Notes from my visit to a specialist maker who sells drive parts for large radio-controlled aircraft and hobby robots through dealers. Their customers have outgrown ordinary servos. They want a high-torque digital servo: one output shaft that goes to a commanded angle and holds it. Expect 1,500 a year. It is a premium product, so quality comes before price, but not at any price.

**What it must do**
- 180 degrees of travel, commanded by pulses of 500 to 2,500 microseconds. It must know its angle at power-up.
- At 7.4 V: 9.3 N m at stall and 224 degrees a second unloaded. The supply may be anything from 6 to 9 V.
- Hold 6.3 kg on a level 50 mm horn for 20 s in each minute, at 60 °C.
- Customers fit horns from 25 to 50 mm and expect full torque on all of them.
- No more than 0.5 degree of free play at the horn.

**What it must fit**
- Existing bays: a cut-out of 31 x 68.5 mm in a plate up to 6 mm thick, with four screws on 74.5 x 17.5 mm. The screws pass through the usual rubber grommets, which need 6 mm holes.
- Existing horns: 15-tooth spline, 7.6 mm over the tips, held by a central M3 screw.
- Receivers with three 0.64 mm square pins at 2.54 mm pitch, supply in the middle.
- No taller than 68 mm from underside to shaft end, and no heavier than 225 g with its lead.

**Where it lives**
Outdoors, from -20 to 60 °C, with dust, fuel mist and spray about. No sealing class is asked for, but dirt must stay out of the works.

**Repairs**
Dealers repair these on the bench. They must be able to change a worn gear with ordinary hand tools.

The designer's answer:

**What the horn and the bay ask**

The held weight gives the working torque: 6.3 kg x 9.81 x 0.05 m = 3.1 N m, a third of stall. At stall a 50 mm horn pushes the shaft sideways with 9.3 / 0.05 = 186 N, and a 25 mm horn with 372 N. Peak output comes at half speed and half torque: 4.65 N m x 1.95 rad/s = 9 W.

The 31 mm cut-out sets the rest. I take a body 30 wide and 65 long. With 1.5 mm walls, 27 mm is left inside, and everything that turns has to live in that.

A brushed iron-core motor, 24.4 across and 24 long, fits upright beside the output. Through lead and bridge it gives 34 mN m at 7.8 A, and it runs at 14,900 rpm unloaded. The speed target then fixes the reduction: 14,900 x 6 / 224 = 399. With four meshes and gears on plain pins I reckon on an efficiency of 0.69, so stall is 0.034 x 399 x 0.69 = 9.36 N m, just above the 9.3 asked.

**Folding 399:1 into the case**

Three meshes would save a gear. But if the first gives 6.6, the other two must give 7.8 each, and at module 0.7 with a 12-tooth pinion the last wheel would be 65 mm across. So there are four: 86/13, 64/14, 50/12 and 38/12, in modules 0.3, 0.4, 0.5 and 0.7. The output wheel is 27.4 over its tips, and I relieve the case wall to 1.0 mm beside it.

Set out in a row, the four centre distances add up to 63.6 mm, more than the 62 mm inside the case. I fold the train over two pins instead. The first gear sits low on the middle pin, the second on an outer pin, and the third returns to the middle pin above the first. Motor and output are then 32.4 mm apart.

The wheels are 26 mm across in a 27 mm room, so no pin can step sideways. The outer pin lands 0.75 mm from the motor's axis, right above its pinion. I carry it on a bridge over the pinion and make the second wheel hat-shaped, so that it turns round the bridge with 0.5 mm to spare.

The last mesh carries 9.3 N m / 13.3 mm = 700 N along the pitch line, 744 N along the line of action. That load meets the 3 mm middle pin 7.9 mm above the deck. Held only below, the pin would see 744 x 7.9 / 2.65 = 2,200 MPa. With its top in a brass bush in the top case it sees about 1,000, and the wheel's own mesh adds a tenth. Both pins are hardened dowels held at both ends.

The output gear, the third wheel and the three compound pinions are case-hardened 16MnCr5. I estimate 1,760 MPa on the third wheel's flanks at stall, which a tough but unhardened steel wouldn't bear. The first two wheels and the motor pinion carry far less and are hobbed from 42CrMo4. Each wheel is pressed on its pinion's turned-down teeth, so tooth flanks carry the torque, not friction.

**Keeping the output upright**

Wheel, shaft and spline are one piece. At the spline's root the M3 thread leaves a 6.25 mm section with a 3 mm hole, at about 200 MPa of shear at stall.

Only 4.85 mm lies between deck and wheel, too little for a bearing 6 wide, so a 698 (8 x 19 x 6) nests inside the wheel, on a post that rises from the deck. Two MR148 (8 x 14 x 3.5) sit in the boss, with centres 12.5 mm above the lower one. With a 50 mm horn in the worst direction the upper pair takes 186 x 23.6 / 12.5 + 116 = 467 N against a static rating of 770, and the lower bearing takes 793 N against 910. A single MR148 would offer only 385.

The angle sensor is a potentiometer that can turn all round. It reads the true angle at power-up, which a counting encoder doesn't. It hangs under the deck, and its flatted shaft passes up through the hollow post into a socket in the output gear. The shaft is slit and springs into the socket, so it turns without play.

Gears and sensor could all turn right round, so the output needs a stop. A lug 3.5 high is milled on top of the wheel, on the side away from the third gear, and at 93 degrees either way it meets a block left standing in the top case. Both faces are radial, so they meet flat. At stall they press with 9.3 / 0.0096 = 970 N on 7.5 mm², or 130 MPa, about half of what makes 6061-T6 yield. With no load on the horn the lower bearing then takes 790 N and the upper pair 570 N, within their ratings.

**A shell that carries bearings and sheds heat**

With a 25 mm horn the lower bearing takes 958 N. It bends the post with 958 N x 3 mm, or 74 MPa in a tube of 8 x 5.5. In warm plastic that would creep. Aluminium 6061-T6 yields near 275 MPa, so it bears it even if the sharp corner at the post's foot doubles the stress, and it carries the motor's heat away. Die casting would need three dies for 1,500 sets a year, and every seat would still have to be machined. I mill all three case pieces from bar and anodise them black.

The middle piece holds motor bay, deck, post and bridge, so both pins and the lower bearing's post are placed in one set-up. The top case slips over it with 0.12 mm of play and is located by the two pins. Four M2.5 x 35 screws come up from below and engage 7.5 mm of thread.

Thin nitrile rings seal both joints, small ones sit under the screw heads, and an 8 x 1 O-ring runs on the ground shaft with 15% squeeze. A moulded grommet seals the lead.

The control board lies flat in the bottom cover, soldered to the motor's tabs. Foam presses it up against the middle case, and polyester film keeps it off the cover and the motor can. Three thin wires with a loop join it to the sensor. The controller's firmware must limit current to 7.8 A, so that 9 V gives no more torque than 7.4 V. After 1 s it must fold back to the 3 A that plug and lead bear for good.

**Closing it up and opening it again**

Pins go into the deck first, then motor and sensor from below. The first and second gears follow, then the output gear, and the third gear last, because its wheel overhangs the output wheel. The top case closes the train. Then come grommet, motor insulator, board, bottom cover and screws. A dealer takes out four cross-recess screws, lifts the top case and picks out three gears as pressed pairs and the output gear with its lower bearing. The motor pinion is pressed on the motor's shaft and is changed with the motor. Changing the motor or board also takes a soldering iron.

**Against the brief**

The four changes called for below, to the motor's winding, the output's upper bearings, the free play and the motor's tabs, aren't drawn in the model yet. All hold up its release, and so does the blow on the stops.

- Stall torque: 9.3 N m by calculation, for 1 s before the current folds back. The 0.69 is my assumption, so each servo's stall torque is to be tested.
- Speed: missed. 224 degrees a second by calculation, from the motor's unloaded speed. Drag in gears and seal comes off that, so it is to be tested. The motor needs fewer turns to make up for it, and a higher current limit to keep the torque; 3 A / 2.8 A leaves 7% for that, if the 0.69 holds; both it and the drag are to be measured before the winding is ordered.
- Travel and command: the gears allow ±90 degrees. The pulse range rests on the controller's firmware, which is not part of this design, so it is to be tested. A fault could drive the horn past its range, so the lug and the stops hold it at 93 degrees either way. They bear the stall torque. At full speed the rotor brings about 0.5 J as well at 7.4 V, and 0.5 x (9 / 7.4)² = 0.7 J at 9 V; whether the teeth, the middle pin, the output's bearings and the stops themselves bear that blow is to be worked out.
- Angle at power-up: met; the potentiometer turns with the output itself, with no gear between.
- Supply: the board is specified for 6 to 9 V, to be tested at both ends. At 6 V the torque is lower.
- 6.3 kg for 20 s in each minute at 60 °C: to be tested. Turning at that torque, the servo draws 2.8 A x 7.4 V = 21 W; holding still, it makes about 7 W of heat, and I estimate a case near 80 °C. The controller is to cut out when the thermistor beside the motor reads 85 °C, so how hot it gets there must be worked out first. Metal that hot burns at a touch, yet it must stay bare to shed the heat. So a hot-surface symbol, 12 mm high, is lasered into the anodising on top of the gear cover, where it shows above the bay, and the instructions must carry a warning.
- Horns: met at 50 mm, with 467 N of 770 and 793 N of 910. At 25 mm and full torque the upper bearings see 818 N against 770 and the lower one 958 N against 910, a static safety of about 0.94. They may grow rough, so this stays open. The upper bearings, boss and spline must rise by 4 mm, which brings the loads to 710 N and 906 N, just within the ratings; then it is to be tested.
- Free play: missed. The teeth give about 0.4 degree, and the running play on the pins brings it to about 0.8. Tighter bores would risk seizing on the pins. Bores honed after pressing and less backlash in the last two meshes must take off 0.4 degree, which leaves 0.1 for the estimates; the sizes are to be worked out and tested for seizing.
- Bay: the body clears 31 x 68.5, and the four holes of 6 mm are on pattern. The lead's rubber boot stands out 5 mm, so the servo goes in tilted, boot first; to be tried in a 6 mm plate.
- Horn and receiver fit: met, with 15 teeth, 7.6 mm over the tips and an M3 thread, and with sockets for 0.64 mm pins at 2.54 mm, supply in the middle.
- Height: 61 mm of the 68 allowed, met as drawn.
- Mass: met as drawn. I aimed at 187.5 g; my estimate is 199 g plus about 4 g of lead, or 203 g against 225. The changes may add to it, so the first servo is to be weighed.
- Cold, dust, fuel mist and spray: sealed at every opening, to be tested.
- Gear change with hand tools: met for the three pairs and the output gear, missed for the motor pinion. The motor's tabs must plug into clips on the board instead of being soldered, which may make the case taller; with the higher spline, 68 - 65 leaves 3 mm for that. Whether the clips keep contact at stall current in a shaking airframe is to be tested.
- Price: not costed. Quotes for 1,500 sets a year are to be had, and the buyer is to be asked for a limit.

design.py (build123d, millimetres) builds the pieces and their assembly, and ends with product, the parts list, where each made piece names the folder of its shop programs. Its other words: bodies: what moves as one, the first standing still; joins: how the copies of a body hold; joints: a tree, each at 0 in the pose drawn; couples: gears, screws, belts and cables; cables: drawn only; order: each copy with the way it comes from, and how far; show: about six seconds of the product at work; stands: false if it is held, hung or bolted down; mounted: what a wall, door or bench holds; yearly: how many are made in a year; spec: the ratings, loads, sizes and flows of such a product; drives: what moves each axis; tools: tool points with their payload; tolerances: datums, sizes and fits that matter, by piece. Part 1 of 2:

FILE: design.py
"""Giant-scale digital servo 65 x 30 x 48, 399:1, 9.3 N m at 7.4 V, 180 degrees.

The pieces are laid out in the servo's own frame: X across, Y toward the cable end, Z up the output axis from the bottom cover.
"""

import math
from dataclasses import dataclass, replace

from build123d import *


# ---------------------------------------------------------------- Case, outside
BODY_L, BODY_W, BODY_H = 65, 30, 48
CORNER_R = 2
EDGE = 0.4  # chamfer on the top and bottom edges
SHOULDER_Z = 46
EAR_SPAN = 82
EAR_Z, EAR_T = 37, 3
MOUNT_X, MOUNT_Y = 17.5, 74.5  # giant-scale servo bay, for four rubber grommets; a cut-out of 31 x 68.5 lets the lead's boot through a plate up to 6 thick
MOUNT_D, MOUNT_SLOT = 6, 2.6
COVER_ARC_Y, COVER_END_Y = 14.7, -18.6  # raised gear cover: centre of its round end, and its square end
LOBE_Y, LOBE_R, LOBE_BLEND = -17.6, 8.3, 2
SHOULDER_EDGE_Y = (23.2, -20.6)  # the shoulder's chamfer runs out here, on either side of the gear cover
RUN_OUT = 0.3  # the chamfer's cone has its point this far outside the wall
BOSS_D, BOSS_EDGE = 16.5, 0.7
BOSS_Z = 54
OUTPUT_Y = 16.2

# ---------------------------------------------------------------- Case, inside
WALL, SKIRT = 1.5, 0.8
SPIGOT_PLAY = 0.12  # across the spigot: it brings the top case to the two gear pins, which set it like dowels
SPIGOT_H, SPIGOT_EDGE, SEAL_GAP, SEAL_CORD = 2.2, 0.3, 0.55, 0.7
FLOOR_Z, LEDGE_Z, JOINT_Z = 1, 2, 3.3  # bottom cover: floor, the ledge that backs the board, and the face that the middle case stands on
DECK_Z, MOTOR_Z, POT_Z = 29.6, 27.8, 27.1  # the deck's top, and its underside at the motor and at the sensor
CEILING_Z = 44.5  # of the gear room
TROUGH_Z, TROUGH_W, TROUGH_X, TROUGH_Y = 47, 6.35, 10.2, (7, -13)  # two lightening troughs, 3 clear of the bushes
CAVITY_R = 4.5
SCREW_X, SCREW_Y = 23, 58
SCREW_D, SCREW_L, SCREW_HOLE_D = 2.5, 35, 2.7
SCREW_THREAD, SCREW_TAP_D, SCREW_DRILLED = 8.5, 2.05, 10.5
HEAD_BORE_D, HEAD_BORE_H = 5.3, 2.1
HEAD_SEAL_CORD, HEAD_GLAND_D, HEAD_GLAND_H = 0.6, 4, 0.45  # an O-ring under each head, squeezed by a quarter
POST_WALL, COVER_POST_WALL = 2.5, 3.5  # from a case screw's axis to the cavity's cut corner
LEAD_IN, SMALL_EDGE = 0.3, 0.2
NOTCH_W, NOTCH_Z = 7, 9.9  # for the grommet


# ---------------------------------------------------------------- Gear train, 86/13 x 64/14 x 50/12 x 38/12 = 399
@dataclass(frozen=True)
class Teeth:
    """Involute teeth; backlash is what comes off each tooth's thickness, topped the blank's diameter where the teeth are stubbed."""

    count: int
    module: float
    shift: float
    backlash: float = 0.025
    angle: float = 20
    topped: float = 0

    @property
    def pitch_d(self):
        return self.module * self.count

    @property
    def tip_d(self):
        return self.topped or self.module * (self.count + 2 + 2 * self.shift)

    @property
    def root_d(self):
        return self.module * (self.count - 2.5 + 2 * self.shift)

    def half_angle(self, radius):
        """Half the angle that a tooth spans at this radius."""
        pressure = math.radians(self.angle)
        there = math.acos(min(1, self.pitch_d / 2 * math.cos(pressure) / radius))
        thickness = self.module * (math.pi / 2 + 2 * self.shift * math.tan(pressure)) - self.backlash
        return math.degrees(thickness / self.pitch_d + (math.tan(pressure) - pressure) - (math.tan(there) - there))


MOTOR_PINION, FIRST_WHEEL = Teeth(13, 0.3, 0.45, 0.03), Teeth(86, 0.3, -0.45, 0.05)
FIRST_PINION, SECOND_WHEEL = Teeth(14, 0.4, 0.4), Teeth(64, 0.4, -0.4, 0.07)
SECOND_PINION, THIRD_WHEEL = Teeth(12, 0.5, 0.45), Teeth(50, 0.5, -0.25, 0.06)
THIRD_PINION, OUTPUT_WHEEL = Teeth(12, 0.7, 0.4), Teeth(38, 0.7, -0.4)

MIDDLE_Y = OUTPUT_Y - (THIRD_PINION.pitch_d + OUTPUT_WHEEL.pitch_d) / 2
OUTER_Y = MIDDLE_Y - (FIRST_PINION.pitch_d + SECOND_WHEEL.pitch_d) / 2
MOTOR_Y = MIDDLE_Y - (MOTOR_PINION.pitch_d + FIRST_WHEEL.pitch_d) / 2

PIN_D, MIDDLE_PIN_L, OUTER_PIN_L, PIN_TOP_Z = 3, 24, 14, 47.1  # ISO 8734 m6, 3.002 to 3.008, length within 0.5; pressed to this height, 0 / -0.1, from the deck
PIN_HOLE_D, PIN_PILOT_D, PAST_REAMER = 2.98, 2.8, 0.5
PIN_ROOM = 0.6  # reamed on under each pin, for the longest that the standard allows
GEAR_BORE_D = 3.06  # closes by 0.016 at most under the wheel, which leaves 0.03 to 0.06 of running play
SHIM_D, SHIM_T = 4.5, 0.3
THRUST_PLAY = 0.25  # end float on each pin; the toleranced lengths add up to 0.15 either way
THIRD_LIFT = 0.1  # the share of it that lies between the middle pin's two gears
BUSH_D, BUSH_L, BUSH_SEAT_Z, BUSH_PRESS = 8, 3, 47.2, 0.03
BUSH_BORE_D = 3.03  # closes by 0.01 in the case; the pin stands still in it
BUSH_NOSE_D = 4.8  # only the nose stands under the ceiling: it bears on its own pinion, outside the third wheel's tips
BRIDGE_D = 11  # carries the outer pin over the motor pinion
RIB_Y, RIB_Z = (MIDDLE_Y - 2.4, MIDDLE_Y + 2.85), 21.1  # rib under the deck, which closes round the whole of the middle pin's seat
PINION_ROOM_D, PINION_ROOM_H = 6.3, 2.7
TIP_ROOM = 0.25  # between a wheel's tips and the case
STUB_PRESS = 0.03  # on the tips of a pinion's toothed stub in its wheel; the flanks are a push fit, and carry the torque

MOTOR_PINION_Z, MOTOR_PINION_L, MOTOR_PINION_BORE = 29.7, 2.1, 2
FIRST_Z, FIRST_FACE, FIRST_L, FIRST_STUB_D = DECK_Z + SHIM_T, 1.4, 4.25, 6
THIRD_Z, THIRD_FACE, THIRD_STUB_D = FIRST_Z + FIRST_L + SHIM_T + THIRD_LIFT, 3, 8.8
THIRD_SEAT_D, THIRD_SEAT_L = 9.4, 1.6  # the hardened third wheel is pressed on a ground step of its pinion; the stub beyond it only drives
SECOND_TOP_Z = BUSH_SEAT_Z - BUSH_L - THRUST_PLAY
THIRD_TOP_Z = SECOND_TOP_Z + THIRD_LIFT
THIRD_L, THIRD_WHEEL_Z = THIRD_TOP_Z - THIRD_Z, THIRD_TOP_Z - THIRD_FACE
SECOND_Z, SECOND_FACE, SECOND_L, SECOND_STUB_D = 31.9, 2, 5.9, 6.5
HAT_D, HAT_BORE_D, HAT_ROOF = 14, 12, 2.2
HAT_ROOF_Z = SECOND_TOP_Z - SECOND_L
BRIDGE_Z = HAT_ROOF_Z - SHIM_T
FIRST_SOCKET = replace(FIRST_PINION, topped=FIRST_STUB_D - STUB_PRESS)
SECOND_SOCKET = replace(SECOND_PINION, topped=SECOND_STUB_D - STUB_PRESS)
THIRD_SOCKET = replace(THIRD_PINION, topped=THIRD_STUB_D + 0.2, backlash=0)  # with room for what the quench moves
WEB_OUTER_D, WEB_INNER_D, WEB_DEPTH, WEB_FILLET = 21, 11.5, 1.4, 0.76  # ring recess in the third wheel

# ---------------------------------------------------------------- Output gear
SPLINE = Teeth(15, 0.4, 1.6, 0, 25, topped=7.6)  # giant-scale servo spline, 15 teeth, 7.6 over the tips
SPLINE_TOP_Z, SPLINE_L = 61, 3.8
RUN_OUT_D, HOB_D = 6.25, 18  # above the O-ring the shaft follows the hob's curve in to the spline's root
ROOT_FILLET = 0.5
SPLINE_EDGE = 0.4
MARK_D, MARK_R, MARK_ANGLE = 0.9, 2.4, 108  # index spot on the shaft's end, in line with a tooth
HORN_SCREW_D, HORN_SINK_D = 3, 3.6
HORN_THREAD, HORN_TAP_D, HORN_DRILLED = 6, 2.5, 7.5
OUTPUT_Z, OUTPUT_WHEEL_Z, OUTPUT_FACE = 32.5, THIRD_Z - THIRD_LIFT, 6
HUB_D, NECK_D = 21.5, 8.8
JOURNAL_D, HUB_SEAT_D = 7.995, 18.985  # 8 g5, which slides into the upper bearings, and 19 M6 on the lower one
SPLINE_Z = SPLINE_TOP_Z - SPLINE_L
JOURNAL_TOP_Z = SPLINE_Z - math.sqrt(HOB_D**2 - (HOB_D + RUN_OUT_D - JOURNAL_D) ** 2) / 2
SHAFT_HOLE_D = 8.2
SOCKET_L, SOCKET_DEPTH, SOCKET_ENGAGED = 6.6, 2.6, 2  # for the sensor's flat
SOCKET_PINCH = 0.08  # the sensor's slit shaft springs into the socket: it turns without play, and slides endwise at about 2 N
RING_RELIEF_D, RING_RELIEF = 15.5, 0.3  # keeps the gear off the bearing's inner ring
STOP_ANGLE, LUG_ANGLE, LUG_R, LUG_H = 93, 12, (7.8, 11.5), 3.5  # travel to the stops either way; the lug's half angle, its inner and outer radius, inside the teeth's roots, and its height
STOP_X, STOP_BACK_Y, STOP_R = 8, 10.4, 1.5  # the stops in the top case stand outside the upper bearings' seat and clear of the troughs

# ---------------------------------------------------------------- Bearings and shaft seal
# At 9.3 N m the last mesh pushes with 744 N. With a horn of 50 in the worst direction the lower bearing takes 790 N and the upper pair 470 N,
# against static ratings of 910 and 770 N. A horn of 25, the shortest for the full torque, leaves a static safety of 0.94, where 0.5 does for bearings
# that needn't run silently. The boss has room for no larger single bearing.
LOWER_BEARING = (8, 11.5, 12, 19, 6)  # 698: bore, inner ring, outer ring's bore, outside, width
UPPER_BEARING = (8, 9.5, 10, 14, 3.5)  # open MR148, two side by side
UPPER_SEAT_D, UPPER_SEAT_Z = 13.985, CEILING_Z + 2 * UPPER_BEARING[4]  # 14 M6
END_PLAY = 0.15  # between the shaft's shoulder and the upper bearings
POST_FOOT_D, POST_D, POST_BORE_D, POST_L = 10, 7.99, 5.5, 5.6
SEAT_RELIEF_D, SEAT_RELIEF = 11.5, 0.1
ORING_BORE, ORING_CORD = 8, 1
GLAND_D, GLAND_W, GLAND_Z = 9.7, 1.2, 52.1  # a closed groove round the ground journal: squeeze 15%, fill 77%

# ---------------------------------------------------------------- Motor, sensor and board
MOTOR_D, MOTOR_L, MOTOR_SHAFT_D, MOTOR_KNURL_D = 24.4, 24, 2, 2.03  # the usual 24.4 frame and face, with length and winding to order
MOTOR_BOSS_D, MOTOR_BOSS_H, MOTOR_PILOT_D = 6.45, 1.7, 6.47
MOTOR_HOLES, MOTOR_TABS, MOTOR_THREAD = 17, 18, 3.3
TAB_W, TAB_T, TAB_L = 2, 0.4, 2.1
SMALL_SCREW_D, SMALL_SCREW_L, SMALL_HOLE_D, SMALL_TAP_D = 2, 4, 2.2, 1.6
POT_W, POT_H, POT_FLANGE_T, POT_HOLES = 13, 6, 1.5, 18
POT_SHAFT_D, POT_FLAT, POT_SLIT_W, POT_SLIT_L = 4, 3.5, 0.8, 6
POT_LUG_X, POT_LUG_PITCH, POT_LUG_L = -5, 3.6, 2.5
BOARD_PLAY, LEDGE_W = 0.2, 0.9
BOARD_L, BOARD_W, BOARD_T = BODY_L - 2 * (SKIRT + BOARD_PLAY), BODY_W - 2 * (SKIRT + BOARD_PLAY), 1
BOARD_Z = JOINT_Z - BOARD_T
BOARD_HOLE_D = 7.5  # clears the motor's rear bearing
LEAD_PADS_Y, LEAD_PAD_PITCH = 24.4, 3
POT_PADS_X, POT_PADS_Y, POT_PAD_PITCH = -11.6, 16.3, 2.5
TAB_SLOT_L, TAB_SLOT_W = 2.8, 0.8
INSULATOR_T = 0.25
DISC_D, DISC_SLOT_L, DISC_SLOT_W = 25, 2.6, 0.5  # between the motor's can and the board; its slots hug the tabs, and keep solder off the can
PAD_W, PAD_L, PAD_T, PAD_Y = 18, 20, 1.5, 11  # squeezed by 30%, it holds the board's edges up against the rim of the middle case

# ---------------------------------------------------------------- Lead, grommet and plug
WIRE_D = 1.5
POT_WIRE_D, POT_WIRE_BEND = 0.9, 4
LEAD_Z = 8
GROMMET_W, GROMMET_H, GROMMET_FLANGE = 9.4, 6, 1
NECK_W, NECK_TOP_Z, LEAD_PINCH = 8.2, 10.6, 0.3  # free sizes: the notch squeezes the neck by a seventh, and the lead stretches its slot
BOOT_L, BOOT_TIP_W, BOOT_TIP_H = 5, 6.6, 3.4
PLUG_L, PLUG_W, PLUG_T, PLUG_PITCH = 14, 7.8, 2.6, 2.54  # three-way servo socket for 0.64 square pins
PLUG_COLLAR, PLUG_COLLAR_L = 0.25, 4
CONTACT_W, CONTACT_L = 1.7, 11


# ================================================================ Outlines
def polar(radius, degrees):
    return radius * math.cos(math.radians(degrees)), radius * math.sin(math.radians(degrees))


def body_outline(inset=0.0, length=BODY_L):
    """The case seen from above, or a skirt or spigot that lies so far inside it."""
    with BuildSketch() as outline:
        RectangleRounded(BODY_W - 2 * inset, length - 2 * inset, CORNER_R)
    return outline.sketch


def cut_corners(width, length, post_wall):
    """A rectangle whose corners are cut off, post_wall short of the case screws."""
    x, y = width / 2, length / 2
    reach = round((SCREW_X + SCREW_Y) / 2 - post_wall * math.sqrt(2), 1)
    half = [(reach - y, -y), (x, x - reach), (x, reach - x), (reach - y, y)]
    return half + [(-u, -v) for u, v in half]


def octagon(corners, radius=CORNER_R):
    with BuildSketch() as outline:
        Polygon(*corners, align=None)
        fillet(outline.vertices(), radius)
    return outline.sketch


def cavity_outline():
    return octagon(cut_corners(BODY_W - 2 * WALL, BODY_L - 2 * WALL, POST_WALL), CAVITY_R)


def ceiling_outline():
    """The gear room above the output wheel, with a stop on either wall; the stops' faces are radial to the output."""
    x, slope = BODY_W / 2, math.tan(math.radians(STOP_ANGLE + LUG_ANGLE - 90))
    stop = [(STOP_X, STOP_BACK_Y), (x, STOP_BACK_Y), (x, OUTPUT_Y - x * slope), (STOP_X, OUTPUT_Y - STOP_X * slope)]
    with BuildSketch() as outline:
        add(cavity_outline())
        Polygon(*stop, align=None, mode=Mode.SUBTRACT)
        Polygon(*[(-u, v) for u, v in reversed(stop)], align=None, mode=Mode.SUBTRACT)
        corners = outline.vertices().filter_by_position(Axis.Y, STOP_BACK_Y - 0.01, OUTPUT_Y)
        fillet(corners.filter_by(lambda corner: abs(corner.X) > STOP_X + 1), STOP_R)
    return outline.sketch


def lug_outline():
    """The output wheel's lug, with radial flanks; at mid-travel it points to the cable end."""
    inner, outer = LUG_R
    with BuildSketch() as outline:
        Polygon(polar(inner, 90 - LUG_ANGLE), polar(outer, 90 - LUG_ANGLE), polar(outer, 90 + LUG_ANGLE), polar(inner, 90 + LUG_ANGLE), align=None)
        fillet(outline.vertices(), ROOT_FILLET)
    return outline.sketch


def bay_outlines():
    """The motor's and the sensor's end of the cavity, on either side of the rib."""
    with BuildSketch() as outline:
        add(cavity_outline())
        with Locations((0, sum(RIB_Y) / 2)):
            Rectangle(BODY_W, RIB_Y[1] - RIB_Y[0], mode=Mode.SUBTRACT)
        fillet(outline.vertices().filter_by_position(Axis.Y, RIB_Y[0] - 0.01, RIB_Y[1] + 0.01), CAVITY_R)
    return outline.faces().sort_by(Axis.Y)


def ledge_outline():
    return octagon(cut_corners(BODY_W - 2 * SKIRT, BODY_L - 2 * SKIRT, COVER_POST_WALL))


def floor_outline():
    return octagon(cut_corners(BOARD_W - 2 * LEDGE_W, BOARD_L - 2 * LEDGE_W, COVER_POST_WALL))


def board_outline():
    return octagon(cut_corners(BOARD_W, BOARD_L, COVER_POST_WALL + BOARD_PLAY))


def insulator_corners():
    inset = 2 * (LEDGE_W + BOARD_PLAY)
    return cut_corners(BOARD_W - inset, BOARD_L - inset, COVER_POST_WALL + BOARD_PLAY)


def cover_outline():
    """The raised gear cover: round over the output gear, with a lobe over the outer pin."""
    with BuildSketch() as outline:
        with BuildLine():
            x = BODY_W / 2
            Polyline((-x, COVER_ARC_Y), (-x, COVER_END_Y), (x, COVER_END_Y), (x, COVER_ARC_Y))
            ThreePointArc((x, COVER_ARC_Y), (0, COVER_ARC_Y + x), (-x, COVER_ARC_Y))
        make_face()
        with Locations((0, LOBE_Y)):
            Circle(LOBE_R)
        fillet(outline.vertices().filter_by_position(Axis.Y, COVER_END_Y - 0.01, COVER_END_Y + 0.01), LOBE_BLEND)
    return outline.sketch


def clear_of_first_wheel(y, diameter):
    """A round pillar on the deck, hollowed where the first wheel passes."""
    with BuildSketch() as outline:
        with Locations((0, y)):
            Circle(diameter / 2)
        with Locations((0, MIDDLE_Y)):
            Circle(FIRST_WHEEL.tip_d / 2 + TIP_ROOM, mode=Mode.SUBTRACT)
    return outline.sketch


def bridge_outline():
    return clear_of_first_wheel(OUTER_Y, BRIDGE_D)


def post_foot_outline():
    return clear_of_first_wheel(OUTPUT_Y, POST_FOOT_D)


def socket_outline():
    """Off centre, so that the sensor's flatted shaft enters one way only."""
    with BuildSketch() as outline:
        with Locations((0, (POT_FLAT - POT_SHAFT_D) / 2)):
            SlotOverall(SOCKET_L, POT_FLAT - SOCKET_PINCH)
    return outline.sketch


def screw_places():
    return [(x * SCREW_X / 2, y * SCREW_Y / 2) for x, y in ((-1, -1), (1, -1), (1, 1), (-1, 1))]


def mount_places():
    return [(x * MOUNT_X / 2, y * MOUNT_Y / 2) for x, y in ((-1, -1), (1, -1), (1, 1), (-1, 1))]


def pin_holes():
    """For the middle and the outer pin: y, and the heights of the hole's mouth, of its reamed end and of its drilled end."""
    middle_z, outer_z = PIN_TOP_Z - MIDDLE_PIN_L - PIN_ROOM, PIN_TOP_Z - OUTER_PIN_L - PIN_ROOM
    return [(MIDDLE_Y, DECK_Z, middle_z, middle_z - PAST_REAMER), (OUTER_Y, BRIDGE_Z, outer_z, DECK_Z + PINION_ROOM_H - PAST_REAMER)]


def motor_screw_places():
    return [(side * MOTOR_HOLES / 2, MOTOR_Y) for side in (-1, 1)]


def pot_screw_places():
    return [(side * POT_HOLES / 2, OUTPUT_Y) for side in (-1, 1)]


def flank(teeth, steps=4):
    """Radius and half angle of a tooth, from the end of its root round up to its tip."""
    foot = teeth.root_d / 2 + 0.2 * teeth.module
    radii = [foot + (teeth.tip_d / 2 - foot) * k / steps for k in range(steps + 1)]
    return [(r, teeth.half_angle(r)) for r in radii]


def gear_outline(teeth):
    """All teeth, with a gap on +X."""
    pitch, side = 360 / teeth.count, flank(teeth)
    with BuildSketch() as outline:
        with BuildLine() as rim:
            for k in range(teeth.count):
                middle = (k + 0.5) * pitch
                rise = [polar(r, middle - half) for r, half in side]
                fall = [polar(r, middle + half) for r, half in reversed(side)]
                add([
                    Edge.make_spline([Vector(p) for p in rise]),
                    Edge.make_three_point_arc(rise[-1], polar(teeth.tip_d / 2, middle), fall[0]),
                    Edge.make_spline([Vector(p) for p in fall]),
                    Edge.make_three_point_arc(fall[-1], polar(teeth.root_d / 2, middle + pitch / 2), polar(side[0][0], middle + pitch - side[0][1])),
                ])
        make_face(rim.edges())
    return outline.sketch


def stub_socket(teeth):
    """The broached hole in a wheel for a pinion's turned-down teeth: snug on their flanks, clear of their roots."""
    with BuildSketch() as outline:
        add(gear_outline(teeth))
        Circle(socket_bore(teeth) / 2)
    return outline.sketch


def socket_bore(teeth):
    return teeth.root_d + 0.7 * teeth.module


UP = (Align.CENTER, Align.CENTER, Align.MIN)
DOWN = (Align.CENTER, Align.CENTER, Align.MAX)


def at_height(z):
    return Plane.XY.offset(z)


def circles_at(part, z, diameter):
    """The round edges of that diameter at height z."""
    level = part.edges().filter_by(GeomType.CIRCLE).filter_by_position(Axis.Z, z - 0.001, z + 0.001)
    return level.filter_by(lambda edge: abs(edge.radius - diameter / 2) < 0.001)


def rim_at(part, z):
    """The outer edges of the largest flat face at height z."""
    level = part.faces().filter_by(Plane.XY).filter_by_position(Axis.Z, z - 0.001, z + 0.001)
    return level.sort_by(SortBy.AREA)[-1].outer_wire().edges()


def drill_point(diameter):
    return diameter / 2 / math.tan(math.radians(59))


# ================================================================ Case
def make_top_case():
    skirt_z = DECK_Z - SPIGOT_H + SEAL_GAP
    with BuildPart() as case:
        # Body, with a chamfer round each end of the shoulder
        with BuildSketch(at_height(skirt_z)):
            add(body_outline())
        extrude(amount=SHOULDER_Z - skirt_z)
        chamfer(rim_at(case, SHOULDER_Z), EDGE)
        with Locations((0, sum(SHOULDER_EDGE_Y) / 2, SHOULDER_Z)):
            Box(BODY_W, SHOULDER_EDGE_Y[0] - SHOULDER_EDGE_Y[1], EDGE, align=DOWN)
        with Locations(*[(side * (BODY_W / 2 + RUN_OUT), y, SHOULDER_Z - EDGE - RUN_OUT) for side in (-1, 1) for y in SHOULDER_EDGE_Y]):
            Cone(0, 1, 1, align=UP, mode=Mode.SUBTRACT)
        # Gear cover and output boss
        with BuildSketch(at_height(SHOULDER_Z)):
            add(cover_outline())
        extrude(amount=BODY_H - SHOULDER_Z)
        chamfer(rim_at(case, BODY_H), EDGE)
        with Locations((0, OUTPUT_Y, BODY_H)):
            Cylinder(BOSS_D / 2, BOSS_Z - BODY_H, align=UP)
        chamfer(rim_at(case, BOSS_Z), BOSS_EDGE)
        # Ears, with four holes that open to the ends
        with BuildSketch(at_height(EAR_Z)):
            add(body_outline(length=EAR_SPAN))
            with Locations(*mount_places()):
                Circle(MOUNT_D / 2, mode=Mode.SUBTRACT)
            with GridLocations(MOUNT_X, EAR_SPAN, 2, 2):
                Rectangle(MOUNT_SLOT, MOUNT_D, mode=Mode.SUBTRACT)
        extrude(amount=EAR_T)
        # Skirt and gear room
        with BuildSketch(at_height(skirt_z)):
            add(body_outline(SKIRT))
        extrude(amount=DECK_Z - skirt_z, mode=Mode.SUBTRACT)
        with BuildSketch(at_height(DECK_Z)):
            add(cavity_outline())
        extrude(amount=THIRD_WHEEL_Z - DECK_Z, mode=Mode.SUBTRACT)
        with BuildSketch(at_height(THIRD_WHEEL_Z)):
            add(ceiling_outline())
        extrude(amount=CEILING_Z - THIRD_WHEEL_Z, mode=Mode.SUBTRACT)
        with Locations((0, OUTPUT_Y, DECK_Z)):
            Cylinder(OUTPUT_WHEEL.tip_d / 2 + TIP_ROOM, THIRD_WHEEL_Z - DECK_Z, align=UP, mode=Mode.SUBTRACT)
        with BuildSketch(at_height(CEILING_Z)):
            with Locations(*[(side * TROUGH_X, sum(TROUGH_Y) / 2) for side in (-1, 1)]):
                SlotCenterToCenter(TROUGH_Y[0] - TROUGH_Y[1], TROUGH_W, rotation=90)
        extrude(amount=TROUGH_Z - CEILING_Z, mode=Mode.SUBTRACT)
        # Seats for the upper bearings, the O-ring and the two bushes
        with Locations((0, OUTPUT_Y, CEILING_Z)):
            Cylinder(UPPER_SEAT_D / 2, UPPER_SEAT_Z - CEILING_Z, align=UP, mode=Mode.SUBTRACT)
            Cylinder(SEAT_RELIEF_D / 2, UPPER_SEAT_Z + SEAT_RELIEF - CEILING_Z, align=UP, mode=Mode.SUBTRACT)
            Cylinder(SHAFT_HOLE_D / 2, BOSS_Z - CEILING_Z, align=UP, mode=Mode.SUBTRACT)
        with Locations((0, OUTPUT_Y, GLAND_Z)):
            Cylinder(GLAND_D / 2, GLAND_W, align=UP, mode=Mode.SUBTRACT)
        with Locations((0, MIDDLE_Y, CEILING_Z), (0, OUTER_Y, CEILING_Z)):
            Cylinder(BUSH_D / 2, BUSH_SEAT_Z - CEILING_Z, align=UP, mode=Mode.SUBTRACT)
        chamfer(circles_at(case, CEILING_Z, BUSH_D) + circles_at(case, CEILING_Z, UPPER_SEAT_D), LEAD_IN)
        # Tapped holes for the case screws
        with Locations(*[(x, y, DECK_Z) for x, y in screw_places()]):
            Cylinder(SCREW_D / 2, SCREW_THREAD, align=UP, mode=Mode.SUBTRACT)
            Cylinder(SCREW_TAP_D / 2, SCREW_DRILLED, align=UP, mode=Mode.SUBTRACT)
    return case.part


def make_middle_case():
    """Motor bay and gear deck in one piece"""
    post_top_z = OUTPUT_Z + POST_L
    with BuildPart() as case:
        # Shell, with a spigot at each end
        with BuildSketch(at_height(JOINT_Z)):
            add(body_outline(SKIRT + SPIGOT_PLAY / 2))
        extrude(amount=DECK_Z - JOINT_Z)
        chamfer(rim_at(case, DECK_Z) + rim_at(case, JOINT_Z), SPIGOT_EDGE)
        with BuildSketch(at_height(JOINT_Z + SPIGOT_H)):
            add(body_outline())
        extrude(amount=DECK_Z - JOINT_Z - 2 * SPIGOT_H)
        with BuildSketch(at_height(JOINT_Z)):
            add(cavity_outline())
        extrude(amount=RIB_Z - JOINT_Z, mode=Mode.SUBTRACT)
        for bay, z in zip(bay_outlines(), (MOTOR_Z, POT_Z)):
            with BuildSketch(at_height(z)):
                add(bay)
            extrude(amount=RIB_Z - z, mode=Mode.SUBTRACT)
        with Locations((0, BODY_L / 2, JOINT_Z)):
            Box(NOTCH_W, 4 * WALL, NOTCH_Z - JOINT_Z, align=UP, mode=Mode.SUBTRACT)
        # Post for the output's lower bearing, bored for the sensor
        with BuildSketch(at_height(DECK_Z)):
            add(post_foot_outline())
        extrude(amount=OUTPUT_Z - DECK_Z)
        with Locations((0, OUTPUT_Y, OUTPUT_Z)):
            Cylinder(POST_D / 2, POST_L, align=UP)
        chamfer(rim_at(case, post_top_z), LEAD_IN)
        with Locations((0, OUTPUT_Y, POT_Z)):
            Cylinder(POST_BORE_D / 2, post_top_z - POT_Z, align=UP, mode=Mode.SUBTRACT)
        # Bridge over the motor's reamed pilot hole, which opens toward the first wheel
        with BuildSketch(at_height(DECK_Z)):
            add(bridge_outline())
        extrude(amount=BRIDGE_Z - DECK_Z)
        with Locations((0, MOTOR_Y, MOTOR_Z)):
            Cylinder(PINION_ROOM_D / 2, DECK_Z + PINION_ROOM_H - MOTOR_Z, align=UP, mode=Mode.SUBTRACT)
            Cylinder(MOTOR_PILOT_D / 2, DECK_Z + PINION_ROOM_H - PAST_REAMER - MOTOR_Z, align=UP, mode=Mode.SUBTRACT)
        # Pin and screw holes; the outer pin's is drilled on into the pinion's room
        for y, z, seat_z, drilled_z in pin_holes():
            with Locations((0, y, z)):
                Cylinder(PIN_HOLE_D / 2, z - seat_z, align=DOWN, mode=Mode.SUBTRACT)
                Cylinder(PIN_PILOT_D / 2, z - drilled_z, align=DOWN, mode=Mode.SUBTRACT)
        with BuildSketch(at_height(DECK_Z)):
            with Locations(*motor_screw_places()):
                Circle(SMALL_HOLE_D / 2)
            with Locations(*pot_screw_places()):
                Circle(SMALL_SCREW_D / 2)
            with Locations(*screw_places()):
                Circle(SCREW_HOLE_D / 2)
        extrude(amount=JOINT_Z - DECK_Z, mode=Mode.SUBTRACT)
        chamfer(circles_at(case, DECK_Z, PIN_HOLE_D) + circles_at(case, BRIDGE_Z, PIN_HOLE_D), SMALL_EDGE)
    return case.part


def make_bottom_cover():
    """Tray for the board, with the screw heads sunk in it"""
    rim_z = JOINT_Z + SPIGOT_H - SEAL_GAP
    with BuildPart() as cover:
        with BuildSketch():
            add(body_outline())
        extrude(amount=rim_z)
        chamfer(rim_at(cover, 0), EDGE)
        for z, outline in ((JOINT_Z, body_outline(SKIRT)), (LEDGE_Z, ledge_outline()), (FLOOR_Z, floor_outline())):
            with BuildSketch(at_height(z)):
                add(outline)
            extrude(amount=rim_z - z, mode=Mode.SUBTRACT)
        with Locations(*screw_places()):
            Cylinder(SCREW_HOLE_D / 2, JOINT_Z, align=UP, mode=Mode.SUBTRACT)
            Cylinder(HEAD_BORE_D / 2, HEAD_BORE_H, align=UP, mode=Mode.SUBTRACT)
            Cylinder(HEAD_GLAND_D / 2, HEAD_BORE_H + HEAD_GLAND_H, align=UP, mode=Mode.SUBTRACT)
    return cover.part


def make_pin_bush():
    """Carries a gear pin's upper end; its nose takes the pinion's thrust"""
    with BuildPart() as bush:
        Cylinder(BUSH_NOSE_D / 2, BUSH_L, align=UP)
        with Locations((0, 0, BUSH_L)):
            Cylinder((BUSH_D + BUSH_PRESS) / 2, BUSH_SEAT_Z - CEILING_Z, align=DOWN)
        Cylinder(BUSH_BORE_D / 2, BUSH_L, align=UP, mode=Mode.SUBTRACT)
        chamfer(circles_at(bush, BUSH_L, BUSH_D + BUSH_PRESS), LEAD_IN)
        chamfer(circles_at(bush, 0, BUSH_BORE_D), LEAD_IN)
    return bush.part


# ================================================================ Gears
def make_motor_pinion():
    with BuildPart() as pinion:
        extrude(gear_outline(MOTOR_PINION), amount=MOTOR_PINION_L)
        Cylinder(MOTOR_PINION_BORE / 2, MOTOR_PINION_L, align=UP, mode=Mode.SUBTRACT)
    return pinion.part


def stub_profile(stub_d, stub_l, seat_d=None):
    """Radius and height along a stub, from its tapered end to the shoulder, with the step that a hardened wheel sits on."""
    profile, step_z = [(stub_d / 2 - 0.15, 0), (stub_d / 2, LEAD_IN)], stub_l - THIRD_SEAT_L
    if seat_d:
        profile += [(stub_d / 2, step_z), (seat_d / 2, step_z + SMALL_EDGE)]
    return [*profile, (profile[-1][0], stub_l)]


def stubbed_pinion(teeth, length, stub_d, stub_l, seat_d=None):
    """A pinion whose teeth are turned down at the end z = 0, to drive the wheel that is pressed on up to their shoulder."""
    with BuildPart() as pinion:
        extrude(gear_outline(teeth), amount=length)
        with BuildSketch(Plane.XZ):
            Polygon((teeth.tip_d, 0), (teeth.tip_d, stub_l), *reversed(stub_profile(stub_d, stub_l, seat_d)), align=None)
            edge = teeth.tip_d / 2 - SMALL_EDGE
            Polygon((edge, length), (edge + 1, length - 1), (edge + 1, length), align=None)
        revolve(axis=Axis.Z, mode=Mode.SUBTRACT)
        Cylinder(GEAR_BORE_D / 2, length, align=UP, mode=Mode.SUBTRACT)
        chamfer(circles_at(pinion, 0, GEAR_BORE_D) + circles_at(pinion, length, GEAR_BORE_D), SMALL_EDGE)
    return pinion.part


def socket_mouth(teeth):
    """The countersink that leads a stub into its wheel, sunk into z = 0 from above."""
    with BuildPart() as sink:
        radius = socket_bore(teeth) / 2 + SMALL_EDGE
        Cone(radius - 1, radius, 1, align=DOWN)
    return sink.part


def make_first_pinion():
    return stubbed_pinion(FIRST_PINION, FIRST_L, FIRST_STUB_D, FIRST_FACE)


def make_second_pinion():
    return stubbed_pinion(SECOND_PINION, SECOND_L, SECOND_STUB_D, HAT_ROOF)


def make_third_pinion():
    return stubbed_pinion(THIRD_PINION, THIRD_L, THIRD_STUB_D, THIRD_FACE, THIRD_SEAT_D)


def make_first_wheel():
    with BuildPart() as wheel:
        extrude(gear_outline(FIRST_WHEEL), amount=FIRST_FACE)
        with BuildSketch():
            add(stub_socket(FIRST_SOCKET))
        extrude(amount=FIRST_FACE, mode=Mode.SUBTRACT)
        with Locations((0, 0, FIRST_FACE)):
            add(socket_mouth(FIRST_PINION), mode=Mode.SUBTRACT)
    return wheel.part


def make_second_wheel():
    """Hat-shaped, to turn over the pin bridge."""
    roof_z = HAT_ROOF_Z - SECOND_Z
    with BuildPart() as wheel:
        extrude(gear_outline(SECOND_WHEEL), amount=SECOND_FACE)
        Cylinder(HAT_D / 2, roof_z + HAT_ROOF, align=UP)
        Cylinder(HAT_BORE_D / 2, roof_z, align=UP, mode=Mode.SUBTRACT)
        with BuildSketch(at_height(roof_z)):
            add(stub_socket(SECOND_SOCKET))
        extrude(amount=HAT_ROOF, mode=Mode.SUBTRACT)
        with Locations((0, 0, roof_z + HAT_ROOF)):
            add(socket_mouth(SECOND_PINION), mode=Mode.SUBTRACT)
    return wheel.part


def make_third_wheel():
    """Case-hardened: at 9.3 N m its flanks see 1,760 MPa of the 2,400 that they bear, and at rated torque 1,020 of a lasting 1,500."""
    with BuildPart() as wheel:
        extrude(gear_outline(THIRD_WHEEL), amount=THIRD_FACE)
        with BuildSketch():
            add(stub_socket(THIRD_SOCKET))
        extrude(amount=THIRD_FACE, mode=Mode.SUBTRACT)
        Cylinder((THIRD_SEAT_D - STUB_PRESS) / 2, THIRD_SEAT_L, align=UP, mode=Mode.SUBTRACT)
        chamfer(circles_at(wheel, 0, THIRD_SEAT_D - STUB_PRESS), SMALL_EDGE)
        with Locations((0, 0, THIRD_SEAT_L)):
            add(socket_mouth(THIRD_PINION), rotation=(180, 0, 0), mode=Mode.SUBTRACT)
        with BuildSketch(at_height(THIRD_FACE)):
            Circle(WEB_OUTER_D / 2)
            Circle(WEB_INNER_D / 2, mode=Mode.SUBTRACT)
        extrude(amount=-WEB_DEPTH, mode=Mode.SUBTRACT)
        fillet(circles_at(wheel, THIRD_FACE - WEB_DEPTH, WEB_OUTER_D) + circles_at(wheel, THIRD_FACE - WEB_DEPTH, WEB_INNER_D), WEB_FILLET)
    return wheel.part


def make_output_gear():
    """Wheel, shaft and spline in one piece; z = 0 is the underside of its hub."""
    wheel_z, top_z = OUTPUT_WHEEL_Z - OUTPUT_Z, SPLINE_TOP_Z - OUTPUT_Z
    rim_z, spline_z, journal_z = wheel_z + OUTPUT_FACE, SPLINE_Z - OUTPUT_Z, JOURNAL_TOP_Z - OUTPUT_Z
    relief_z = LOWER_BEARING[4] + RING_RELIEF
    with BuildPart() as gear:
        # Wheel, hub, and the shaft with the upper bearings' shoulder and journal
        with BuildSketch(at_height(wheel_z)):
            add(gear_outline(OUTPUT_WHEEL))
        extrude(amount=OUTPUT_FACE)
        Cylinder(HUB_D / 2, wheel_z, align=UP)
        Cylinder(NECK_D / 2, CEILING_Z - END_PLAY - OUTPUT_Z, align=UP)
        Cylinder(JOURNAL_D / 2, spline_z, align=UP)
        fillet(circles_at(gear, wheel_z, HUB_D) + circles_at(gear, rim_z, NECK_D), ROOT_FILLET)
        # Lug for the stops; its foot has the only straight edges on the wheel's top
        with BuildSketch(at_height(rim_z)):
            add(lug_outline())
        extrude(amount=LUG_H)
        fillet(gear.edges().filter_by_position(Axis.Z, rim_z - 0.001, rim_z + 0.001).filter_by(GeomType.LINE), ROOT_FILLET)
        # Spline, with its run-out, its lead-in, the index mark and the thread for the horn's screw
        with BuildSketch(at_height(spline_z)):
            add(gear_outline(SPLINE))
        extrude(amount=SPLINE_L)
        with BuildSketch(Plane.XZ):
            with BuildLine():
                root, journal = (RUN_OUT_D / 2, spline_z), (JOURNAL_D / 2, journal_z)
                TangentArc(root, journal, tangent=(0, -1))
                Polyline(journal, (RUN_OUT_D / 2 + 1, journal_z), (RUN_OUT_D / 2 + 1, spline_z + 1), root)
            make_face()
            edge = SPLINE.tip_d / 2 - SPLINE_EDGE
            Polygon((edge, top_z), (edge + 1, top_z - 1), (edge + 1, top_z), align=None)
        revolve(axis=Axis.Z, mode=Mode.SUBTRACT)
        with Locations((*polar(MARK_R, MARK_ANGLE), top_z)):
            Cone(0, MARK_D / 2, MARK_D / 2, align=DOWN, mode=Mode.SUBTRACT)
        with Locations((0, 0, top_z)):
            CounterSinkHole(HORN_SCREW_D / 2, HORN_SINK_D / 2, HORN_THREAD, 90)
            Cylinder(HORN_TAP_D / 2, HORN_DRILLED, align=DOWN, mode=Mode.SUBTRACT)
        # Seat of the lower bearing, and the sensor's socket
        Cylinder(HUB_SEAT_D / 2, LOWER_BEARING[4], align=UP, mode=Mode.SUBTRACT)
        chamfer(circles_at(gear, 0, HUB_SEAT_D), LEAD_IN)
        Cylinder(RING_RELIEF_D / 2, relief_z, align=UP, mode=Mode.SUBTRACT)
        with BuildSketch(at_height(relief_z)):
            add(socket_outline())
        extrude(amount=SOCKET_DEPTH, mode=Mode.SUBTRACT)
        mouth, *_, floor = gear.edges(Select.LAST).group_by(Axis.Z)
        fillet(floor, WEB_FILLET)
        chamfer(mouth, LEAD_IN)
    return gear.part


# ================================================================ Board, insulators, pad and grommet
def lead_pads():
    """Signal, supply and ground."""
    return [(k * LEAD_PAD_PITCH, LEAD_PADS_Y) for k in (-1, 0, 1)]


def pot_pads():
    """5 V, wiper and ground."""
    return [(POT_PADS_X, POT_PADS_Y + k * POT_PAD_PITCH) for k in (1, 0, -1)]


def motor_pads():
    return [(side * MOTOR_TABS / 2, MOTOR_Y) for side in (-1, 1)]


def make_control_board():
    with BuildPart() as board:
        with BuildSketch():
            add(board_outline())
            with Locations((0, MOTOR_Y)):
                Circle(BOARD_HOLE_D / 2, mode=Mode.SUBTRACT)
            with Locations(*motor_pads()):
                SlotOverall(TAB_SLOT_L, TAB_SLOT_W, rotation=90, mode=Mode.SUBTRACT)
        extrude(amount=BOARD_T)
    return board.part


def make_insulating_sheet():
    with BuildPart() as sheet:
        extrude(octagon(insulator_corners()), amount=INSULATOR_T)
    return sheet.part


def make_motor_insulator():
    with BuildPart() as disc:
        with BuildSketch():
            Circle(DISC_D / 2)
            Circle(BOARD_HOLE_D / 2, mode=Mode.SUBTRACT)
            with GridLocations(MOTOR_TABS, 0, 2, 1):
                SlotOverall(DISC_SLOT_L, DISC_SLOT_W, rotation=90, mode=Mode.SUBTRACT)
        extrude(amount=INSULATOR_T)
    return disc.part


def make_board_pad():
    """Self-adhesive foam, drawn at its free thickness."""
    with BuildPart() as pad:
        with BuildSketch():
            RectangleRounded(PAD_W, PAD_L, CORNER_R)
        extrude(amount=PAD_T)
    return pad.part


def make_grommet():
    """Grips the lead and fills the notch; its origin is on the lead, at the inside of the wall."""
    foot, seal, top = JOINT_Z - LEAD_Z, JOINT_Z + SPIGOT_H - LEAD_Z, NECK_TOP_Z - LEAD_Z
    with BuildPart() as grommet:
        with Locations((0, -GROMMET_FLANGE / 2, foot)):
            Box(GROMMET_W, GROMMET_FLANGE, GROMMET_H / 2 - foot, align=UP)
        with Locations((0, WALL / 2, seal)):
            Box(NECK_W, WALL, top - seal, align=UP)
        with Locations((0, (WALL - SKIRT) / 2, foot)):
            Box(NECK_W, WALL - SKIRT, seal - foot, align=UP)
        with BuildSketch(Plane.XZ.offset(-WALL)):
            RectangleRounded(GROMMET_W, GROMMET_H, 0.6)
        with BuildSketch(Plane.XZ.offset(-WALL - BOOT_L)):
            RectangleRounded(BOOT_TIP_W, BOOT_TIP_H, 0.6)
        loft()
        extrude(lead_section(), amount=2 * BOOT_L, both=True, mode=Mode.SUBTRACT)
    return grommet.part


def lead_section():
    with BuildSketch(Plane.XZ) as section:
        SlotOverall(3 * WIRE_D - LEAD_PINCH, WIRE_D - LEAD_PINCH)
    return section.sketch


# ================================================================ Bought parts
def make_motor_stator():
    """Can, magnets and brush cap; z = 0 is the front face"""
    with BuildPart() as stator:
        Cylinder(MOTOR_D / 2, MOTOR_L, align=DOWN)
        fillet(rim_at(stator, 0), 0.8)
        Cylinder(MOTOR_BOSS_D / 2, MOTOR_BOSS_H, align=UP)
        chamfer(rim_at(stator, MOTOR_BOSS_H), LEAD_IN)
        with Locations((0, 0, -MOTOR_L)):
            Cylinder(MOTOR_BOSS_D / 2, 1.2, align=DOWN)
            with GridLocations(MOTOR_TABS, 0, 2, 1):
                Box(TAB_T, TAB_W, TAB_L, align=DOWN)
        with Locations((0, 0, -3.8)):
            Cylinder(8.8, MOTOR_L - 5.3, align=DOWN, mode=Mode.SUBTRACT)
        with Locations((0, 0, MOTOR_BOSS_H)):
            Cylinder(MOTOR_SHAFT_D / 2 + 0.02, MOTOR_L + MOTOR_BOSS_H + 0.6, align=DOWN, mode=Mode.SUBTRACT)
        with GridLocations(MOTOR_HOLES, 0, 2, 1):
            Cylinder(SMALL_SCREW_D / 2, MOTOR_THREAD, align=DOWN, mode=Mode.SUBTRACT)
    return stator.part


def make_motor_rotor():
    """Shaft, three-pole iron core, windings and commutator"""
    pinion_z = MOTOR_PINION_Z - MOTOR_Z
    with BuildPart() as rotor:
        with BuildSketch(at_height(-6)):
            Circle(8.5)
            with PolarLocations(7.5, 3):
                Rectangle(4, 1.8, mode=Mode.SUBTRACT)
        extrude(amount=-11)
        with Locations((0, 0, -3.9)):
            Cylinder(6.5, 15, align=DOWN)
            Cylinder(2.2, MOTOR_L - 5.5, align=DOWN)
        with Locations((0, 0, -MOTOR_L - 0.5)):
            Cylinder(MOTOR_SHAFT_D / 2, MOTOR_L + 0.5 + pinion_z, align=UP)
        with Locations((0, 0, pinion_z)):
            Cylinder(MOTOR_KNURL_D / 2, MOTOR_PINION_L, align=UP)
        chamfer(rim_at(rotor, pinion_z + MOTOR_PINION_L), 0.2)
    return rotor.part


def make_potentiometer():
    """Housing with pilot bush, flange and three lugs; z = 0 bears on the deck"""
    with BuildPart() as pot:
        with BuildSketch():
            RectangleRounded(POT_W, POT_W, 1.5)
        extrude(amount=-POT_H)
        with BuildSketch():
            SlotCenterToCenter(POT_HOLES, 6)
            with GridLocations(POT_HOLES, 0, 2, 1):
                Circle(SMALL_HOLE_D / 2, mode=Mode.SUBTRACT)
        extrude(amount=-POT_FLANGE_T)
        Cylinder(POST_BORE_D / 2 - 0.03, 5, align=UP)
        with Locations((POT_LUG_X, 0, -POT_H)):
            with GridLocations(0, POT_LUG_PITCH, 1, 3):
                Box(0.4, 1.2, POT_LUG_L, align=DOWN)
        with Locations((0, 0, -4)):
            Cylinder(POT_SHAFT_D / 2 + 0.02, 9, align=UP, mode=Mode.SUBTRACT)
            Cylinder(5, 2, align=UP, mode=Mode.SUBTRACT)
    return pot.part


def make_potentiometer_shaft():
    """Wiper carrier and flatted shaft, slit at its end"""
    top = OUTPUT_Z + LOWER_BEARING[4] + RING_RELIEF + SOCKET_ENGAGED - POT_Z
    with BuildPart() as shaft:
        with Locations((0, 0, -3.95)):
            Cylinder(4.8, 1.9, align=UP)
            Cylinder(POT_SHAFT_D / 2, top + 3.95, align=UP)
        chamfer(rim_at(shaft, top), LEAD_IN)
        with Locations((0, POT_FLAT, top)):
            Box(POT_SHAFT_D, POT_SHAFT_D, 4, align=DOWN, mode=Mode.SUBTRACT)
        with Locations((0, (POT_FLAT - POT_SHAFT_D) / 2, top)):
            Box(2 * POT_SHAFT_D, POT_SLIT_W, POT_SLIT_L, align=DOWN, mode=Mode.SUBTRACT)
    return shaft.part


def ring(bore, outside, width, seat=None):
    """A plain ring; a bearing's has its edges broken on the diameter that seats, and takes in the room of balls and shields"""
    with BuildPart() as part:
        Cylinder(outside / 2, width, align=UP)
        Cylinder(bore / 2, width, align=UP, mode=Mode.SUBTRACT)
        if seat:
            chamfer(circles_at(part, 0, seat) + circles_at(part, width, seat), 0.2)
    return part.part


def make_lower_inner_ring():
    return ring(*LOWER_BEARING[0:2], LOWER_BEARING[4], seat=LOWER_BEARING[0])


def make_lower_outer_ring():
    return ring(*LOWER_BEARING[2:5], seat=LOWER_BEARING[3])


def make_upper_inner_ring():
    return ring(*UPPER_BEARING[0:2], UPPER_BEARING[4], seat=UPPER_BEARING[0])


def make_upper_outer_ring():
    return ring(*UPPER_BEARING[2:5], seat=UPPER_BEARING[3])


def make_shim():
    return ring(PIN_D + 0.1, SHIM_D, SHIM_T)


def dowel(length):
    with BuildPart() as pin:
        Cylinder(PIN_D / 2, length, align=UP)
        chamfer(pin.edges().filter_by(GeomType.CIRCLE), 0.2)
    return pin.part


def make_middle_pin():
    return dowel(MIDDLE_PIN_L)


def make_outer_pin():
    return dowel(OUTER_PIN_L)


def pan_screw(diameter, length, head_d, head_h):
    """ISO 7045, with its cross recess."""
    with BuildPart() as screw:
        Cylinder(head_d / 2, head_h, align=UP)
        fillet(rim_at(screw, head_h), head_h / 2)
        Cylinder(diameter / 2, length, align=DOWN)
        chamfer(rim_at(screw, -length), diameter / 8)
        for plane in (Plane.XZ, Plane.YZ):
            with BuildSketch(plane):
                Polygon((-0.28 * head_d, head_h), (-0.1 * head_d, 0.3 * head_h), (0.1 * head_d, 0.3 * head_h), (0.28 * head_d, head_h), align=None)
            extrude(amount=0.06 * head_d, both=True, mode=Mode.SUBTRACT)
    return screw.part


def make_case_screw():
    return pan_screw(SCREW_D, SCREW_L, 5, 2.1)


def make_small_screw():
    return pan_screw(SMALL_SCREW_D, SMALL_SCREW_L, 4, 1.6)


def o_ring(bore, cord):
    with BuildPart() as seal:
        Torus((bore + cord) / 2, cord / 2)
    return seal.part


def make_shaft_o_ring():
    return o_ring(ORING_BORE, ORING_CORD)


def make_screw_o_ring():
    return o_ring(SCREW_D, HEAD_SEAL_CORD)


def make_case_seal():
    """A thin ring, stretched round a spigot of the middle case"""
    with BuildPart() as seal:
        with BuildSketch(mode=Mode.PRIVATE) as course:
            RectangleRounded(BODY_W - 2 * SKIRT + SEAL_CORD, BODY_L - 2 * SKIRT + SEAL_CORD, CORNER_R + SEAL_CORD / 2)
        path = course.wire()
        with BuildSketch(Plane(path @ 0, z_dir=path % 0)):
            Circle(SEAL_CORD / 2)
        sweep(path=path)
    return seal.part


def make_plug():
    """Socket housing with three latch fingers; its mouth is at y = 0, the lead enters at +Y."""
    ways = [(k * PLUG_PITCH, 0) for k in (-1, 0, 1)]
    with BuildPart() as plug:
        with BuildSketch(Plane.XZ):
            RectangleRounded(PLUG_W, PLUG_T, 0.2)
        extrude(amount=-PLUG_L)
        with Locations((0, PLUG_L - PLUG_COLLAR_L / 2, -PLUG_COLLAR / 2)):
            Box(PLUG_W + 2 * PLUG_COLLAR, PLUG_COLLAR_L, PLUG_T + PLUG_COLLAR)
        # Chambers, and funnelled mouths for the pins
        with BuildSketch(Plane.XZ.offset(-1)):
            with Locations(*ways):
                Rectangle(CONTACT_W, CONTACT_W)
        extrude(amount=-PLUG_L, mode=Mode.SUBTRACT)
        with BuildSketch(Plane.XZ):
            with Locations(*ways):
                Rectangle(1.5, 1.5)
        extrude(amount=-1, taper=18, mode=Mode.SUBTRACT)
        # Window, with a finger over each chamber
        with BuildSketch(at_height(PLUG_T / 2)):
            with Locations((0, 5.2)):
                Rectangle(PLUG_W - 0.8, 4.4)
            with Locations(*[(x, 6) for x, _ in ways]):
                Rectangle(1.3, 3, mode=Mode.SUBTRACT)
        extrude(amount=-0.6, mode=Mode.SUBTRACT)
    return plug.part


def make_contact():
    """Crimp socket: a box for the pin, a barrel for the wire"""
    with BuildPart() as contact:
        with BuildSketch(Plane.XZ):
            Rectangle(CONTACT_W, CONTACT_W)
            Rectangle(0.64, 0.64, mode=Mode.SUBTRACT)
        extrude(amount=-6)
        with BuildSketch(Plane.XZ.offset(-6)):
            Circle(CONTACT_W / 2 - 0.05)
        extrude(amount=6 - CONTACT_L)
    return contact.part


LEAN = math.degrees(math.atan2((EAR_SPAN - BODY_L) / 2, EAR_Z - EDGE))
STAND = Rot(90 - LEAN, 0, 0) * Pos(0, BODY_L / 2, -EDGE)
PLUG_PLANE = Plane(Pos(-48.6, -28, -5) * Rot(-63, -33, 8))
PLUG = STAND * PLUG_PLANE.location


def place(x=0.0, y=0.0, z=0.0, turn=0.0, flip=False):
    return STAND * Pos(x, y, z) * Rot(0, 0, turn) * Rot(180 * flip, 0, 0)


def point(x, y, z):
    return [round(v, 3) for v in (STAND * Pos(x, y, z)).position]


def way(x, y, z):
    return [round(v, 4) for v in ((STAND * Pos(x, y, z)).position - STAND.position).normalized()]


def meshing(teeth, mate, mate_turn, bearing):
    """The turn that puts a gear in mesh with a mate that stands at mate_turn; bearing is the direction from the mate to the gear."""
    return (bearing + 180 + (180 + (bearing - mate_turn) * mate.count) / teeth.count) % (360 / teeth.count)


THIRD_TURN = meshing(THIRD_PINION, OUTPUT_WHEEL, 0, -90)
SECOND_TURN = meshing(SECOND_PINION, THIRD_WHEEL, THIRD_TURN, -90)
FIRST_TURN = meshing(FIRST_PINION, SECOND_WHEEL, SECOND_TURN, 90)
MOTOR_TURN = meshing(MOTOR_PINION, FIRST_WHEEL, FIRST_TURN, -90)

# The lead's middle line from the grommet to the plug, and at each point the side on which the signal wire lies.
LEAD_COURSE = [
    ((-2, 46, 8), (-0.7, -0.3, 0.6)),
    ((-6.5, 50.5, 7), (-0.3, -0.1, 1)),
    ((-13, 51.8, 6), (-0.1, 0.4, 0.9)),
    ((-21.5, 50.3, 4), (-0.3, 0.5, 0.8)),
    ((-30.5, 45.7, 2), (-0.4, 0.4, 0.8)),
    ((-40, 36, -1.5), (-0.5, 0.2, 0.8)),
    ((-48, 21.5, -6), (-0.5, 0, 0.8)),
    ((-53, 6, -11), (-0.6, -0.1, 0.8)),
    ((-54, -5.5, -16), (-0.5, -0.3, 0.8)),
    ((-51.5, -15.5, -22), (0.1, -0.2, 1)),
    ((-45, -22.5, -24.5), (0.3, 0.3, 0.9)),
    ((-34.5, -25, -23.5), (0.2, 0.6, 0.8)),
    ((-22.5, -22, -28), (0.2, 0.8, 0.6)),
    ((-11, -16.5, -44), (0.1, 0.9, 0.4)),
    ((-8, -5.5, -64), (0.2, 0.9, 0.4)),
    ((-16, 1, -71), (0.3, 0.9, 0.3)),
    ((-26.5, 2.5, -66), (0.2, 0.9, 0.3)),
    ((-36.5, 1.5, -57), (0, 0.9, 0.4)),
    ((-47, -4, -47), (-0.2, 0.9, 0.4)),
    ((-54.5, -11.5, -38), (-0.3, 0.8, 0.5)),
    ((-56.5, -16.5, -32), (-0.1, 0.9, 0.5)),
    ((-54, -20.5, -26), (0.4, 0.9, 0.2)),
]


def lead_wire(side, finish):
    """One wire of the ribbon, from its pad through the grommet to its contact; side is -1 for the signal and 1 for ground."""
    points = [
        ["case", point(side * LEAD_PAD_PITCH, LEAD_PADS_Y, JOINT_Z), way(0, 0, 1)],
        ["case", point(side * WIRE_D, BODY_L / 2 - WALL - GROMMET_FLANGE, LEAD_Z), way(0, 1, 0)],
        ["case", point(side * WIRE_D, BODY_L / 2 + BOOT_L, LEAD_Z), way(0, 1, 0)],
    ]
    line = [Vector(0, BODY_L / 2 + BOOT_L, LEAD_Z), *(Vector(at) for at, _ in LEAD_COURSE), PLUG_PLANE.from_local_coords((0, PLUG_L, 0))]
    for before, here, after, (_, signal_side) in zip(line, line[1:], line[2:], LEAD_COURSE):
        along = (here - before).normalized() + (after - here).normalized()
        across = along.cross(Vector(signal_side)).cross(along).normalized()
        points.append(["case", point(*(here - across * side * WIRE_D)), way(*along)])
    for y in (PLUG_L, 1 + CONTACT_L):
        points.append(["case", point(*PLUG_PLANE.from_local_coords((-side * PLUG_PITCH, y, 0))), way(*-PLUG_PLANE.y_dir)])
    return {"d": WIRE_D, "finish": finish, "through": points}


def pot_wire(k, finish):
    """From a lug of the sensor to its pad, with a loop that lets the board be lifted out for soldering."""
    (x, y), lug_y = pot_pads()[k], OUTPUT_Y + (1 - k) * POT_LUG_PITCH
    lug_z, r = POT_Z - POT_H - POT_LUG_L, POT_WIRE_BEND
    stops = [
        ((POT_LUG_X, lug_y, lug_z), (0, 0, -1)), ((POT_LUG_X + r, lug_y, lug_z - r), (1, 0, 0)), ((POT_LUG_X + 2 * r, lug_y, lug_z - 2 * r), (0, 0, -1)),
        ((POT_LUG_X + r, lug_y, lug_z - 3 * r), (-1, 0, 0)), ((x + r, y, lug_z - 3 * r), (-1, 0, 0)), ((x, y, JOINT_Z), (0, 0, -1)),
    ]
    return {"d": POT_WIRE_D, "finish": finish, "through": [["case", point(*at), way(*along)] for at, along in stops]}


if __name__ == "__main__":
    bush, shim, case_screw, small_screw, seal, contact = make_pin_bush(), make_shim(), make_case_screw(), make_small_screw(), make_case_seal(), make_contact()
    head_seal, inner_ring, outer_ring = make_screw_o_ring(), make_upper_inner_ring(), make_upper_outer_ring()
    upper_bearings = [place(0, OUTPUT_Y, UPPER_SEAT_Z - k * UPPER_BEARING[4]) for k in (1, 2)]
    assembly = Compound(children=[
        place() * make_middle_case(),  # Middle case-1
        place() * make_top_case(),  # Top case-1
        place() * make_bottom_cover(),  # Bottom cover-1
        *[place(x, y, HEAD_BORE_H, flip=True) * case_screw for x, y in screw_places()],  # Case screw
        *[place(x, y, HEAD_BORE_H + HEAD_GLAND_H / 2) * head_seal for x, y in screw_places()],  # Screw O-ring
        *[place(z=z) * seal for z in (DECK_Z - SPIGOT_H + SEAL_GAP / 2, JOINT_Z + SPIGOT_H - SEAL_GAP / 2)],  # Case seal
        *[place(0, y, BUSH_SEAT_Z - BUSH_L) * bush for y in (MIDDLE_Y, OUTER_Y)],  # Pin bush
        place(0, MIDDLE_Y, PIN_TOP_Z - MIDDLE_PIN_L) * make_middle_pin(),  # Middle pin-1
        place(0, OUTER_Y, PIN_TOP_Z - OUTER_PIN_L) * make_outer_pin(),  # Outer pin-1
        *[place(0, y, z - SHIM_T) * shim for y, z in ((MIDDLE_Y, FIRST_Z), (OUTER_Y, HAT_ROOF_Z), (MIDDLE_Y, THIRD_Z))],  # Shim
        place(0, MOTOR_Y, MOTOR_Z) * make_motor_stator(),  # Motor stator-1
        place(0, MOTOR_Y, MOTOR_Z) * make_motor_rotor(),  # Motor rotor-1
        *[place(x, y, DECK_Z) * small_screw for x, y in motor_screw_places()],  # Motor screw, thread lock
        place(0, MOTOR_Y, MOTOR_PINION_Z, MOTOR_TURN) * make_motor_pinion(),  # Motor pinion-1
        place(0, MIDDLE_Y, FIRST_Z, FIRST_TURN) * make_first_wheel(),  # First wheel-1
